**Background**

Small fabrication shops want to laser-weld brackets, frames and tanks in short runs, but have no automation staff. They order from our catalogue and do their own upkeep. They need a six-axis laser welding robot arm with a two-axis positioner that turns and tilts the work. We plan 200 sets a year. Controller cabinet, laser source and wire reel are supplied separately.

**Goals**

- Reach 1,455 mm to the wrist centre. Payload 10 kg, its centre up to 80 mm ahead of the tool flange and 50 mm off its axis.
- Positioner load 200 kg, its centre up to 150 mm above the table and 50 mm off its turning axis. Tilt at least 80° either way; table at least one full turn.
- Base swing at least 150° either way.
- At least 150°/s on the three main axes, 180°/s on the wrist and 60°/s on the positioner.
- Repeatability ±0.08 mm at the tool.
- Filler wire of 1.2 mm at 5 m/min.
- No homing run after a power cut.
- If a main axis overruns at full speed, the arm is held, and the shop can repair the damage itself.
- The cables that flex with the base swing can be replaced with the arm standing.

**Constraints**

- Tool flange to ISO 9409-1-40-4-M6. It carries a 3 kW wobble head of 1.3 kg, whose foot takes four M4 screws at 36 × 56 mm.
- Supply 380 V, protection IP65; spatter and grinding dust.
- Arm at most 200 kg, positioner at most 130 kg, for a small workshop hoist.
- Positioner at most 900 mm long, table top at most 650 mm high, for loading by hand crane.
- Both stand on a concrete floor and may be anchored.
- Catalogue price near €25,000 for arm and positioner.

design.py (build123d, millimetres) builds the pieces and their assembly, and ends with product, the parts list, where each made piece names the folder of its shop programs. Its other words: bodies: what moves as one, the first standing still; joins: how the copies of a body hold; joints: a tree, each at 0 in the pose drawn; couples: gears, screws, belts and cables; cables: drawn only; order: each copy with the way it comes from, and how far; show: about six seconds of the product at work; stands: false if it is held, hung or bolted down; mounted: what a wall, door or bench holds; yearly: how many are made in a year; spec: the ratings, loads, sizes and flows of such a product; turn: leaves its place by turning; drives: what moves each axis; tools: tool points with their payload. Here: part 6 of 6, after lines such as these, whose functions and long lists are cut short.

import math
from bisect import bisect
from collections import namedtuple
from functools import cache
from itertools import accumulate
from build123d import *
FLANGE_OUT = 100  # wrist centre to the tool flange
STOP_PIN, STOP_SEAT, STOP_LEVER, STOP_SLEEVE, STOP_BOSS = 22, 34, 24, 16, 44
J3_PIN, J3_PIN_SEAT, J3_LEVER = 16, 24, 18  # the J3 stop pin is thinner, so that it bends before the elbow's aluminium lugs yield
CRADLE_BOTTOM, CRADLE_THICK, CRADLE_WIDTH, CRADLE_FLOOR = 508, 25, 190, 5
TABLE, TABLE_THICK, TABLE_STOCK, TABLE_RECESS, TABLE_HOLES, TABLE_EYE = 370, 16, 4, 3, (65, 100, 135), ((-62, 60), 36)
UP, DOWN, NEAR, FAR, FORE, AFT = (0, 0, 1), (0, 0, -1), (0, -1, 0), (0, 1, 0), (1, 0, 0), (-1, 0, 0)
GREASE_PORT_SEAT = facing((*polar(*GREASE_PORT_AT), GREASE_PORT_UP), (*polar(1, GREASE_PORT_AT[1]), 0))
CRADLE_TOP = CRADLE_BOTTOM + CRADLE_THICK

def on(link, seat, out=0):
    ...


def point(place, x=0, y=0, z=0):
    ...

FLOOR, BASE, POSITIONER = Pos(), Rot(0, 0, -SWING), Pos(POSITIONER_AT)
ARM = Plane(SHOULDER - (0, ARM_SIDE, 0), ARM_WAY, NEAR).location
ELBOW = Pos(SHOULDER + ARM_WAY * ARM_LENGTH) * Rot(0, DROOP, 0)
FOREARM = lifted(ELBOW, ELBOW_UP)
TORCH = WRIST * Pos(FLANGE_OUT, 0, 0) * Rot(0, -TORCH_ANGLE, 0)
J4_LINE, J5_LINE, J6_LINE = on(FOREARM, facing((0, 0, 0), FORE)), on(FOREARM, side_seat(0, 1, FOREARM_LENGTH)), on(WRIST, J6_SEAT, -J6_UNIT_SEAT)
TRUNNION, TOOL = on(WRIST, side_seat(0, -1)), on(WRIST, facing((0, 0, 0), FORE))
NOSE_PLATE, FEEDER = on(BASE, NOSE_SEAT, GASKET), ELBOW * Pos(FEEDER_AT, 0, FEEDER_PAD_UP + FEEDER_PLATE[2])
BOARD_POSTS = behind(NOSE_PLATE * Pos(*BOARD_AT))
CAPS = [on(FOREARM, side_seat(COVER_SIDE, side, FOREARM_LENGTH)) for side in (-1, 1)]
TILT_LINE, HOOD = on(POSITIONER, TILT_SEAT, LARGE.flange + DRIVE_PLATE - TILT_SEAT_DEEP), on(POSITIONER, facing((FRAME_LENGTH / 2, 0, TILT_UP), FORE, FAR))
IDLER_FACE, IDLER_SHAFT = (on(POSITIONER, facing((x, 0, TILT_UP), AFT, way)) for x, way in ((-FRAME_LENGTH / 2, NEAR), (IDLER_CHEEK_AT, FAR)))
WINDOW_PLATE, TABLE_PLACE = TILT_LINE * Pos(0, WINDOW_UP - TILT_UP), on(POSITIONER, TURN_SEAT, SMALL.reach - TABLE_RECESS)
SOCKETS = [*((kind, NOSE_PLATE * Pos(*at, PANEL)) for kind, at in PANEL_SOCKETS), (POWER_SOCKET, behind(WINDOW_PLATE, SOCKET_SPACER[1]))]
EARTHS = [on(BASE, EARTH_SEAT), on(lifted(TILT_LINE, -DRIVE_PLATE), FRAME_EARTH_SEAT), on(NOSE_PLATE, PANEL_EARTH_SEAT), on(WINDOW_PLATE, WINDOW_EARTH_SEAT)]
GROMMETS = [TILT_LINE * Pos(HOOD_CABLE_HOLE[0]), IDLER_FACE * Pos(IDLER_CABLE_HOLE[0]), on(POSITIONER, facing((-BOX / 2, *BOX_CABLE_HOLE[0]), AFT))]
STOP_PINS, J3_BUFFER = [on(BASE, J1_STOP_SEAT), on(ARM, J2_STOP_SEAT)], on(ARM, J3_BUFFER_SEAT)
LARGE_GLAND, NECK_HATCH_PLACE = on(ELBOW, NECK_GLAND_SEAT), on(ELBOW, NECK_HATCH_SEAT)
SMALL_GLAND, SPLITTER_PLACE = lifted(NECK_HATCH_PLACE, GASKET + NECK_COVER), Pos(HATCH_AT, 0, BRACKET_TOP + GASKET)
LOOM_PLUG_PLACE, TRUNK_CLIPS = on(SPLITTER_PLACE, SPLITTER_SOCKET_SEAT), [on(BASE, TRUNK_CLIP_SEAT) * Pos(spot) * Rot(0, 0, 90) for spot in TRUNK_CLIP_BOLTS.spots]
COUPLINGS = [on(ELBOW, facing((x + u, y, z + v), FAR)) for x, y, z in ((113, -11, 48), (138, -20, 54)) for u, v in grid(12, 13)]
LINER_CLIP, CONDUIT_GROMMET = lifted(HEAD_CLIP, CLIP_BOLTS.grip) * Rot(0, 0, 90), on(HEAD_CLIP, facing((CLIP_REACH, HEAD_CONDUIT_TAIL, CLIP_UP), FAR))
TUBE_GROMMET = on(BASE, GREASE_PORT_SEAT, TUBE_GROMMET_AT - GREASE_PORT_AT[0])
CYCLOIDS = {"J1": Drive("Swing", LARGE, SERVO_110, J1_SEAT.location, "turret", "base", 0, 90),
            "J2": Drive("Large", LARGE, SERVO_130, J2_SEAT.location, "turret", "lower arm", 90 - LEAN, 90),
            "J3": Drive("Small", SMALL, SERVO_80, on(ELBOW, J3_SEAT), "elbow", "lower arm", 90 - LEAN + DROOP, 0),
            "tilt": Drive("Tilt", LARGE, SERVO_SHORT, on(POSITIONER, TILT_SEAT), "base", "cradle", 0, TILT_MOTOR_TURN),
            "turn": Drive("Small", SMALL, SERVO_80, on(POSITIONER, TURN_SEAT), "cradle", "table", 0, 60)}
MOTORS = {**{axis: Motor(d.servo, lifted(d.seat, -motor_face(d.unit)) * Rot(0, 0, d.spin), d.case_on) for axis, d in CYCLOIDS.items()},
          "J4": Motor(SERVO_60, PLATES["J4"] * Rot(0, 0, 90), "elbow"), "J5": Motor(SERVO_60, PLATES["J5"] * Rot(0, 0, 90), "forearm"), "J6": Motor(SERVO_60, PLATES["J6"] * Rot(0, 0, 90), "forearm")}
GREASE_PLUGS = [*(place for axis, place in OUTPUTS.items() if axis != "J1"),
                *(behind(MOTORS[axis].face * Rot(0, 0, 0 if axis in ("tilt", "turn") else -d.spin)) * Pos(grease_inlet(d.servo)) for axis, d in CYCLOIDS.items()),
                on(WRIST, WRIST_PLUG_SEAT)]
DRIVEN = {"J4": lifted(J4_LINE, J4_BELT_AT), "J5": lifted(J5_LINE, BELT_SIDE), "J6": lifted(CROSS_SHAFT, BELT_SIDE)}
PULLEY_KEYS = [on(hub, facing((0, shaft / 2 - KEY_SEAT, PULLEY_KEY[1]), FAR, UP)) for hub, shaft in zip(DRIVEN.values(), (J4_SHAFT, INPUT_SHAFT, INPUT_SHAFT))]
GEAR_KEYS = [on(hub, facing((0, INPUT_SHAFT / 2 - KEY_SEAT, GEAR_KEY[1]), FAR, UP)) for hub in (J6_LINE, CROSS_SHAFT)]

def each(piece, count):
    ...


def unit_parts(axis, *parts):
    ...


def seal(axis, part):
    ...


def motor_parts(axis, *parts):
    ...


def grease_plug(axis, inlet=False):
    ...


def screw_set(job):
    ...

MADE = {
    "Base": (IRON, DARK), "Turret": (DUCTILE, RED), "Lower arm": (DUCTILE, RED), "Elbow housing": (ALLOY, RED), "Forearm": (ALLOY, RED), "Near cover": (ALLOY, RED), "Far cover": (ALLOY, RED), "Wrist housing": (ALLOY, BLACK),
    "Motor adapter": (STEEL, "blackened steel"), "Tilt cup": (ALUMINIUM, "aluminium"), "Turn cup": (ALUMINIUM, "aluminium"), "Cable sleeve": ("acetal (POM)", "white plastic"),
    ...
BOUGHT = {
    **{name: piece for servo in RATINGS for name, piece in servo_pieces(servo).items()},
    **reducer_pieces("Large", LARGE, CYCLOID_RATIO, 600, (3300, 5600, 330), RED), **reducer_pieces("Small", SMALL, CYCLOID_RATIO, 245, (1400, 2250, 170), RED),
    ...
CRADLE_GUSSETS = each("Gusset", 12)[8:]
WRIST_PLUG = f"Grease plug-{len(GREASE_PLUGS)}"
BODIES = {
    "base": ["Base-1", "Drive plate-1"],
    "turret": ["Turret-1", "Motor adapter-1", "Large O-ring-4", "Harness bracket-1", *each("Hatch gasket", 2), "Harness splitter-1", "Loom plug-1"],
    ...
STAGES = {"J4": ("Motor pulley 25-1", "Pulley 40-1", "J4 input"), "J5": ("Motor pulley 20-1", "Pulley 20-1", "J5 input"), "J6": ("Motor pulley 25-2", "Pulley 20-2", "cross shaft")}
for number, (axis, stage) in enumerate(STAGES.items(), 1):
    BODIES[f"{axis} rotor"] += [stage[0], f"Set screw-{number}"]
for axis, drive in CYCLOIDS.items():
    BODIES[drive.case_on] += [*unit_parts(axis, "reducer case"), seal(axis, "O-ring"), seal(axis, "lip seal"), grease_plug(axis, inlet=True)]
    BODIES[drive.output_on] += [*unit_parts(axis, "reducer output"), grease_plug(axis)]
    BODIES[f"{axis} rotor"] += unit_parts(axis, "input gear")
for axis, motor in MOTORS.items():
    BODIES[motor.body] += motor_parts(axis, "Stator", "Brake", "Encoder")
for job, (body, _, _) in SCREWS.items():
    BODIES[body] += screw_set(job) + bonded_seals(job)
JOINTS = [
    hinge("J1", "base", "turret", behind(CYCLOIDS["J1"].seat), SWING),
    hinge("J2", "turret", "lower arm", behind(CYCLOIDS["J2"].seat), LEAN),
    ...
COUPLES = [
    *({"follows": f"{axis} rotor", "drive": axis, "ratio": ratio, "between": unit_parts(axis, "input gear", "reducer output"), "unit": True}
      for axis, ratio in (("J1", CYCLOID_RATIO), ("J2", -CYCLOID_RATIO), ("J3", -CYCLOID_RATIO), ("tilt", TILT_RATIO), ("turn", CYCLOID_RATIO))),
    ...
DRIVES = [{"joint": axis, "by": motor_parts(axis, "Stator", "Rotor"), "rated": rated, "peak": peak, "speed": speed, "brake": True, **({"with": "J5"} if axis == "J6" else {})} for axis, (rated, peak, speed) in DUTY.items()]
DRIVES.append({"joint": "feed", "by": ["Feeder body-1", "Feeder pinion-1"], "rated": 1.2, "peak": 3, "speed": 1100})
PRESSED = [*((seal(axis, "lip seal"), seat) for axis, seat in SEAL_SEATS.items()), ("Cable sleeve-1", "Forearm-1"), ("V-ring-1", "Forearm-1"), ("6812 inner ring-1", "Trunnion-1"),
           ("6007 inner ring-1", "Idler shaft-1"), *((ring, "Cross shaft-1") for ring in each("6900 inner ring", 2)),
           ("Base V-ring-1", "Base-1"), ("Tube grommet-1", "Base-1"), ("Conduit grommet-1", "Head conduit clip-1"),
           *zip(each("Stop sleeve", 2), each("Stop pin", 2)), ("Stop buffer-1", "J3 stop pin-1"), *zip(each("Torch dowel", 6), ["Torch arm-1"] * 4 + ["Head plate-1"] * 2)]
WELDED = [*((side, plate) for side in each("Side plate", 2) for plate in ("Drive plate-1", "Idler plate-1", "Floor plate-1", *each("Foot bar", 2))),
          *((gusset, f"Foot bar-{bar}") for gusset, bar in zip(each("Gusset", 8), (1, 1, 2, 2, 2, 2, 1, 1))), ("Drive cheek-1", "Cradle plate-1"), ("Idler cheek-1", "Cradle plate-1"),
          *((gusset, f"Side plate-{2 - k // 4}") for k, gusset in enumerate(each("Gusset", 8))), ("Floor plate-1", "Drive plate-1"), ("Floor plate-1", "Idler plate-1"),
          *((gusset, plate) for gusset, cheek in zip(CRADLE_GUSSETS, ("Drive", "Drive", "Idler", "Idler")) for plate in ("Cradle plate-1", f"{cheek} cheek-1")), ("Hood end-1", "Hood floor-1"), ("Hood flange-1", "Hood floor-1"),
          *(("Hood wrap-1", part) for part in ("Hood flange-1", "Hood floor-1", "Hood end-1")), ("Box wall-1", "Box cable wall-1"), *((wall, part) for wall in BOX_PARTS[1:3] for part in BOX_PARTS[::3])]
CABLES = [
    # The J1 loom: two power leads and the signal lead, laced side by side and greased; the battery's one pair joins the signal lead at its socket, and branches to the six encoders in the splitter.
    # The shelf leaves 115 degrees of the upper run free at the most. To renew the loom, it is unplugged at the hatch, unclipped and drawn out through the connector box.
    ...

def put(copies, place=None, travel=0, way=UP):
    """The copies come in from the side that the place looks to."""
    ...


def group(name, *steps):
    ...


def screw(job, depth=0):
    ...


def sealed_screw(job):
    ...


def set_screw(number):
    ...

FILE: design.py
def stop_pin(number):
    place = STOP_PINS[number - 1]
    return [put(f"Stop pin-{number}", place, STOP_SEAT + 25), put(f"Stop sleeve-{number}", place, STOP_SLEEVE + 5)]


def mitre_gear_on(number, place):
    return [put(f"Gear shim-{number}", place, 25, DOWN), put(f"Gear key-{number}", GEAR_KEYS[number - 1], 5), put(f"Mitre gear-{number}", place, 25, DOWN), set_screw(6 + number)]


def seal_in(axis, travel):
    return put(seal(axis, "lip seal"), CYCLOIDS[axis].seat, travel)


def reducer_on(axis, way=UP):
    seat = CYCLOIDS[axis].seat
    return [group(f"{axis} reducer", put(unit_parts(axis, "reducer case", "reducer output")), put(seal(axis, "O-ring"), seat, 10, DOWN), put(grease_plug(axis), seat, 12)), put(f"@{axis} reducer", seat, 90, way)]


def motor_on(axis, travel=110):
    face = MOTORS[axis].face
    return [group(f"{axis} motor", put(motor_parts(axis, "Stator", "Rotor", "Brake", "Encoder")), put(unit_parts(axis, "input gear"), face, 50), *sealed_screw(f"{axis} gear")),
            put(f"@{axis} motor", face, travel, DOWN), screw(f"{axis} motor"), put(grease_plug(axis, inlet=True), face, 12, DOWN)]


def belt_motor_on(axis, plate):
    """The belt is endless: with the plate slid in, it is hooked over the motor's pulley, slid onto the open side of the driven one, and tightened by the slots; "wound" stands for that"""
    face, number = MOTORS[axis].face, list(STAGES).index(axis) + 1
    return [group(f"{axis} motor", put(motor_parts(axis, "Stator", "Rotor", "Brake", "Encoder")), put(plate, face, 30), screw(f"{axis} motor"), put(STAGES[axis][0], face, 25), set_screw(number)),
            put(f"@{axis} motor", face, 130), screw(f"{axis} plate"), put(f"Pulley key-{number}", PULLEY_KEYS[number - 1], 5),
            put(STAGES[axis][1], DRIVEN[axis], 25, DOWN if axis == "J4" else UP), set_screw(number + 3), {"put": [f"{axis} belt-1"], "in_place": "wound"}]


ORDER = [
    # The J1 loom hangs on the connector plate. It is laid in the open trough and clipped before the turret goes on, and its plug is later taken up through the hatch.
    group("column", put("Base-1"), *stop_pin(1), put("Tube grommet-1", TUBE_GROMMET, 20, DOWN), put("Grease port-1", on(BASE, GREASE_PORT_SEAT), 30), put("Base V-ring-1", FLOOR, 15),
          {"put": each("Trunk clip", 2), "path": [[0, 120, 25], [0, 115, 35]]}, screw("trunk clips", 210),
          group("connector plate", put("Connector plate-1"), put(["Power gasket-1", "Socket gasket-1"], NOSE_PLATE, 5), put(["Power socket-1", "Signal socket-1"], NOSE_PLATE, 35), screw("socket 1"), screw("socket 2"),
                put("Earth terminal-3", EARTHS[2], 10), screw("earth 3"), put(each("Board post", 4), BOARD_POSTS, 8), put("Battery board-1", BOARD_POSTS, 25), screw("board")),
          put("Earth terminal-1", NOSE_PLATE, 15), screw("earth 1"), put("Panel gasket-1", NOSE_PLATE, 10), put("@connector plate", NOSE_PLATE, 40), screw("connector plate"),
          group("turret", put("Turret-1"), group("adapter", put("Motor adapter-1"), seal_in("J1", 12), put("Large O-ring-4", FLOOR, 10)), put("@adapter", FLOOR, 90, DOWN), *sealed_screw("adapter"), *reducer_on("J1"), screw("J1 case")),
          put("@turret", FLOOR, 60), screw("J1 output")),
    put("@column"), *motor_on("J1", 260), seal_in("J2", 90), *reducer_on("J2"), screw("J2 case"), *motor_on("J2"),
    group("lower arm", put("Lower arm-1"), *stop_pin(2), put("J3 stop pin-1", J3_BUFFER, J3_PIN_SEAT + 5), put("Stop buffer-1", J3_BUFFER, STOP_SLEEVE + 5)), put("@lower arm", ARM, 100), screw("J2 output"),
    group("elbow", put("Elbow housing-1"), seal_in("J3", 70), *reducer_on("J3"), screw("J3 case"), *motor_on("J3"),
          *(put(part, LARGE_GLAND, 15) for part in ("Gland seal M32-1", "Gland M32-1"))),
    put("@elbow", ARM, 60, DOWN), screw("J3 output"),
    group("forearm", put("Forearm-1"), put("V-ring-1", FOREARM, 60, AFT), put("Cable sleeve-1", FOREARM, 20, AFT),
          put(["J4 circular spline-1", "J4 flexspline-1", "J4 wave generator-1"], FOREARM, 100, AFT), screw("J4 output")),
    put("@forearm", FOREARM, 150, FORE), screw("J4 case"), *belt_motor_on("J4", "J4 motor plate-1"),
    put("Wrist housing-1", FOREARM, 130, FORE), put(["J5 circular spline-1", "J5 flexspline-1", "J5 wave generator-1"], J5_LINE, 50), screw("J5 case"), screw("J5 output", 80),
    group("J6 unit", put(["J6 circular spline-1", "J6 flexspline-1", "J6 wave generator-1"]), *mitre_gear_on(1, J6_LINE)), put("@J6 unit", J6_LINE, 80), screw("J6 case"),
    group("trunnion", put("Trunnion-1"), put(["6812 inner ring-1", "6812 outer ring-1"], TRUNNION, 15),
          group("cross shaft", put("Cross shaft-1"), put(["6900 inner ring-1", "6900 outer ring-1"], TRUNNION, 30, DOWN), put(["6900 inner ring-2", "6900 outer ring-2"], TRUNNION, 40)),
          put("@cross shaft", TRUNNION, 50), *mitre_gear_on(2, TRUNNION)),
    put("@trunnion", TRUNNION, 70), put("Bearing retainer-1", TRUNNION, 35), screw("trunnion"), put(WRIST_PLUG, GREASE_PLUGS[-1], 12),
    group("flange", put("Tool flange-1"), put("Dowel-1", TOOL, 12)), put("@flange", TOOL, 15), screw("J6 output"),
    *belt_motor_on("J5", "Wrist motor plate-1"), *belt_motor_on("J6", "Wrist motor plate-2"),
    put("Hatch gasket-1", FLOOR, 20), put("Harness bracket-1", FLOOR, 70), put("Hatch gasket-2", FLOOR, 20),
    group("splitter", put("Harness splitter-1"), put("Loom plug-1", LOOM_PLUG_PLACE, 20), screw("loom plug")), put("@splitter", FLOOR, 45), screw("splitter"),
    put(each("Conduit clip", 2), ARM, 70), screw("clip 1"), screw("clip 2"), put("Head conduit clip-1", FOREARM, 20), put("Liner clip-1", FOREARM, 20), screw("head clip"), put("Conduit grommet-1", CONDUIT_GROMMET, 20),
    put("Loom guide-1", FOREARM, 20, AFT), screw("loom guide"), put(each("Lead coupling", len(COUPLINGS)), NECK_HATCH_PLACE, 80), put("Neck gasket-1", NECK_HATCH_PLACE, 10),
    group("neck cover", put("Neck cover-1"), *(put(part, SMALL_GLAND, 15) for part in ("Gland seal M25-1", "Gland M25-1"))), put("@neck cover", NECK_HATCH_PLACE, 15), screw("neck cover"),
    put("Rear gasket-1", FOREARM, 45, AFT), put("Rear cover-1", FOREARM, 45, AFT), screw("rear cover"), put("Side gasket-1", ELBOW, 10, NEAR), put("Side cover-1", ELBOW, 10, NEAR), screw("side cover"),
    *(step for k, name in enumerate(("near", "far")) for step in (put(f"Forearm gasket-{k + 1}", CAPS[k], 25), put(f"{name.title()} cover-1", CAPS[k], 25), screw(f"{name} cover"),
                                                                  put(f"Cap gasket-{k + 1}", CAPS[k], 10), put(f"Wrist cap-{k + 1}", CAPS[k], 10), screw(f"cap {k + 1}"))),
    put("Feeder bracket-1", ELBOW, 40), screw("feeder bracket"), put(["Feeder body-1", "Feeder pinion-1", *each("Feeder spindle", 2)], ELBOW, 40), screw("feeder"), put("Feeder motor-1", ELBOW, 20, FAR), screw("feeder motor", 35),
    put(each("Feeder roller", 2), ELBOW, 10, NEAR), put(each("Roller screw", 2), ELBOW, 12, NEAR), put(each("Feeder knob", 2), ELBOW, 15),
    group("torch", put("Torch arm-1"), put(each("Torch dowel", 2), TOOL, 10, DOWN), put(each("Torch dowel", 4)[2:], TORCH, 10, FORE), put("Torch adapter-1", TOOL, 15, DOWN), screw("torch arm")),
    put("@torch", TOOL, 15), screw("tool"), group("head plate", put("Head plate-1"), put(each("Torch dowel", 6)[4:], TORCH, 10, FORE)), put("@head plate", TORCH, 15, FORE), screw("head plate"),
    group("head", put("Laser head-1"), put("Wire guide-1", TORCH, 60, DOWN), put("Nozzle-1", TORCH, 20, DOWN)), put("@head", TORCH, 20, FORE), screw("head"),
    group("positioner",
          group("frame", put("Side plate-1"), put("Drive plate-1", FLOOR, 30, FAR), put("Idler plate-1", FLOOR, 30, FAR), put("Floor plate-1", FLOOR, 20, DOWN), put("Side plate-2", FLOOR, 20, FAR),
                put(each("Foot bar", 2), FLOOR, 20, DOWN), put(each("Gusset", 8), FLOOR, 480)),
          put("@frame"), put(each("Levelling foot", 4), FLOOR, 50, DOWN), put(each("Lock nut", 4), FLOOR, 45),
          put(each("Lead clip", 2), FLOOR, 20), screw("lead clips"), put("Earth terminal-2", EARTHS[1], 10), screw("earth 2"),
          group("socket plate", put("Socket plate-1"), put("Socket spacer-1", SOCKETS[2][1], 5), put("Power gasket-2", SOCKETS[2][1], 5), put("Positioner socket-1", SOCKETS[2][1], 35), screw("socket 3"), put("Earth terminal-4", EARTHS[3], 10), screw("earth 4")),
          put("@socket plate", TILT_LINE, 40), screw("socket plate"),
          *reducer_on("tilt", DOWN), group("tilt cup", put("Tilt cup-1"), seal_in("tilt", 45)), put("@tilt cup", HOOD, 40), screw("tilt case"), *motor_on("tilt"),
          put("Hood grommet-1", GROMMETS[0], 30), put("Idler grommet-1", GROMMETS[1], 20),
          group("hood", put("Hood wrap-1"), put("Hood floor-1", FLOOR, 10, DOWN), put("Hood flange-1", HOOD, 10, DOWN), put("Hood end-1", HOOD, 10)), put("@hood", HOOD, 230), {"put": screw_set("hood"), "path": [[-60, 0, 0], [0, 0, 260]]},
          group("cradle", put("Cradle plate-1"), put("Drive cheek-1", FLOOR, 10, FORE), put("Idler cheek-1", FLOOR, 10, AFT), put(CRADLE_GUSSETS, FLOOR, 150, DOWN)),
          {"put": ["@cradle"], "path": [[-8, 0, 0], [0, 0, 320]]}, {"put": screw_set("tilt output"), "path": [[-90, 0, 0], [0, -260, 0]]}, put("Idler shaft-1", IDLER_FACE, 50), screw("idler shaft"),
          put(["6007 inner ring-1", "6007 outer ring-1"], IDLER_FACE, 30), put("Circlip-1", IDLER_FACE, 15), put("Idler housing-1", IDLER_FACE, 35), put(each("Washer M6", 4), IDLER_FACE, 5), screw("idler housing"),
          *reducer_on("turn"), group("turn cup", put("Turn cup-1"), seal_in("turn", 35)), put("@turn cup", FLOOR, CRADLE_BOTTOM, DOWN), screw("turn case"), *motor_on("turn", CRADLE_TOP),
          group("box", put("Box cable wall-1"), put("Box wall-1", FLOOR, 170, (1, 1, 0)), put("Box flange-1", FLOOR, 10), put("Box floor-1", FLOOR, 10, DOWN), put("Box grommet-1", FLOOR, 30)),
          put("@box", FLOOR, CRADLE_BOTTOM, DOWN), screw("box"),
          put(each("Cover post", 3), IDLER_FACE, 12), put("Idler cover-1", IDLER_FACE, 90), screw("idler cover"), put("Table-1", FLOOR, 20), screw("turn output")),
    put("@positioner", FLOOR, 700, NEAR),
]

product = {
    "name": "Six-axis laser welding robot arm with two-axis positioner",
    "yearly": 200,
    "pieces": {**{name: {"folder": name.lower().replace(" ", "_"), "material": material, "finish": finish} for name, (material, finish) in MADE.items()}, **BOUGHT},
    "bodies": BODIES,

    "joins": [*([*pair, "press"] for pair in PRESSED), *([*pair, "weld"] for pair in WELDED), ["Circlip-1", "Idler shaft-1", "snap"], ["Wire guide-1", "Laser head-1", "clamp"],
              ["Stop pin-1", "Base-1", "glue"], ["Stop pin-2", "Lower arm-1", "glue"], ["J3 stop pin-1", "Lower arm-1", "glue"], ["Dowel-1", "Tool flange-1", "glue"]],
    "joints": JOINTS,
    "couples": COUPLES,
    "drives": DRIVES,
    "tools": [{"on": "Tool flange-1", "at": point(TOOL, z=FLANGE_OUT), "payload_kg": 10}, {"on": "Table-1", "at": point(TABLE_PLACE, z=TABLE_THICK), "payload_kg": 200}],
    # The cabinet, which holds the mains switch and the fuses, feeds through the two sockets of the base and the one of the positioner:
    #   380 V three-phase from eight servo drives, on the power sockets, one contact a phase: J2 7 A (peak 21) on contacts of 23 A and 2.5 mm2; J1 4 A (12) and tilt 3.2 A (9.5) on contacts of 13 A and 1 mm2;
    #     J3 and turn 2.5 A (7.5), J4 to J6 1 A (3) on contacts of 13 A and 0.5 mm2; earth on a contact of 23 A that mates first. The arm uses 19 of 22 contacts.
    #   24 V 4 A from the brake board for the eight brakes, on a pair in each motor's power lead; 24 V 2.5 A from the feeder's driver, on the feeder's lead with its encoder's lines;
    #   5 V 1.2 A and the serial lines of the eight encoders, which also report the motors' thermal protectors, on the encoder leads; 15 V 2 A and its signal for the wobble motor, on the head's lead.
    #   The arm's low voltages keep to the signal socket: brakes 12, encoders 16, feeder 4, head 4 and screen 1 of 41 contacts. The positioner has 19 of 22 in its one socket, with a screened lead for the encoders.
    # The battery board keeps the turn counts of the arm's encoders at 3.6 V, 0.3 mA; with its pair the loom plug uses 39 of its 40 signal contacts. The positioner's encoders have their cell in the cabinet.
    # The stop circuit in the cabinet cuts the drives and drops the brakes.
    # Base, frame and the two socket plates have an earth screw each; turret, elbow, forearm and cradle are earthed through the cases of their motors, by a core of each power lead.
    "cables": CABLES,
    "order": ORDER,
    "show": [{"move": {"J1": -3, "J2": -9, "J3": -30.7, "J5": -32}, "seconds": 1},
             {"move": {"turn": 360, "feed": 1440}, "seconds": 2.2, "steady": True},
             {"move": {"J1": -11.5, "J2": -5, "J3": -26, "J4": 21, "J5": -17, "J6": 22, "tilt": -35}, "seconds": 0.9},
             {"move": {"J1": -9.5, "J2": 12, "J3": -7.6, "feed": 2340}, "seconds": 1.4, "steady": True},
             {"move": {"J1": 0, "J2": 0, "J3": 0, "J4": 0, "J5": 0, "J6": 0, "tilt": 0}, "seconds": 1}],
    "stands": False,
    # The base is bolted down with four M16 anchors; the positioner with four M12 through its foot bars, which draw it onto its feet. It must not be loaded without them.
    "mounted": ["Base-1", *each("Levelling foot", 4)],
    "spec": {"grams": 280000, "volts": 380, "ip": 65},
}
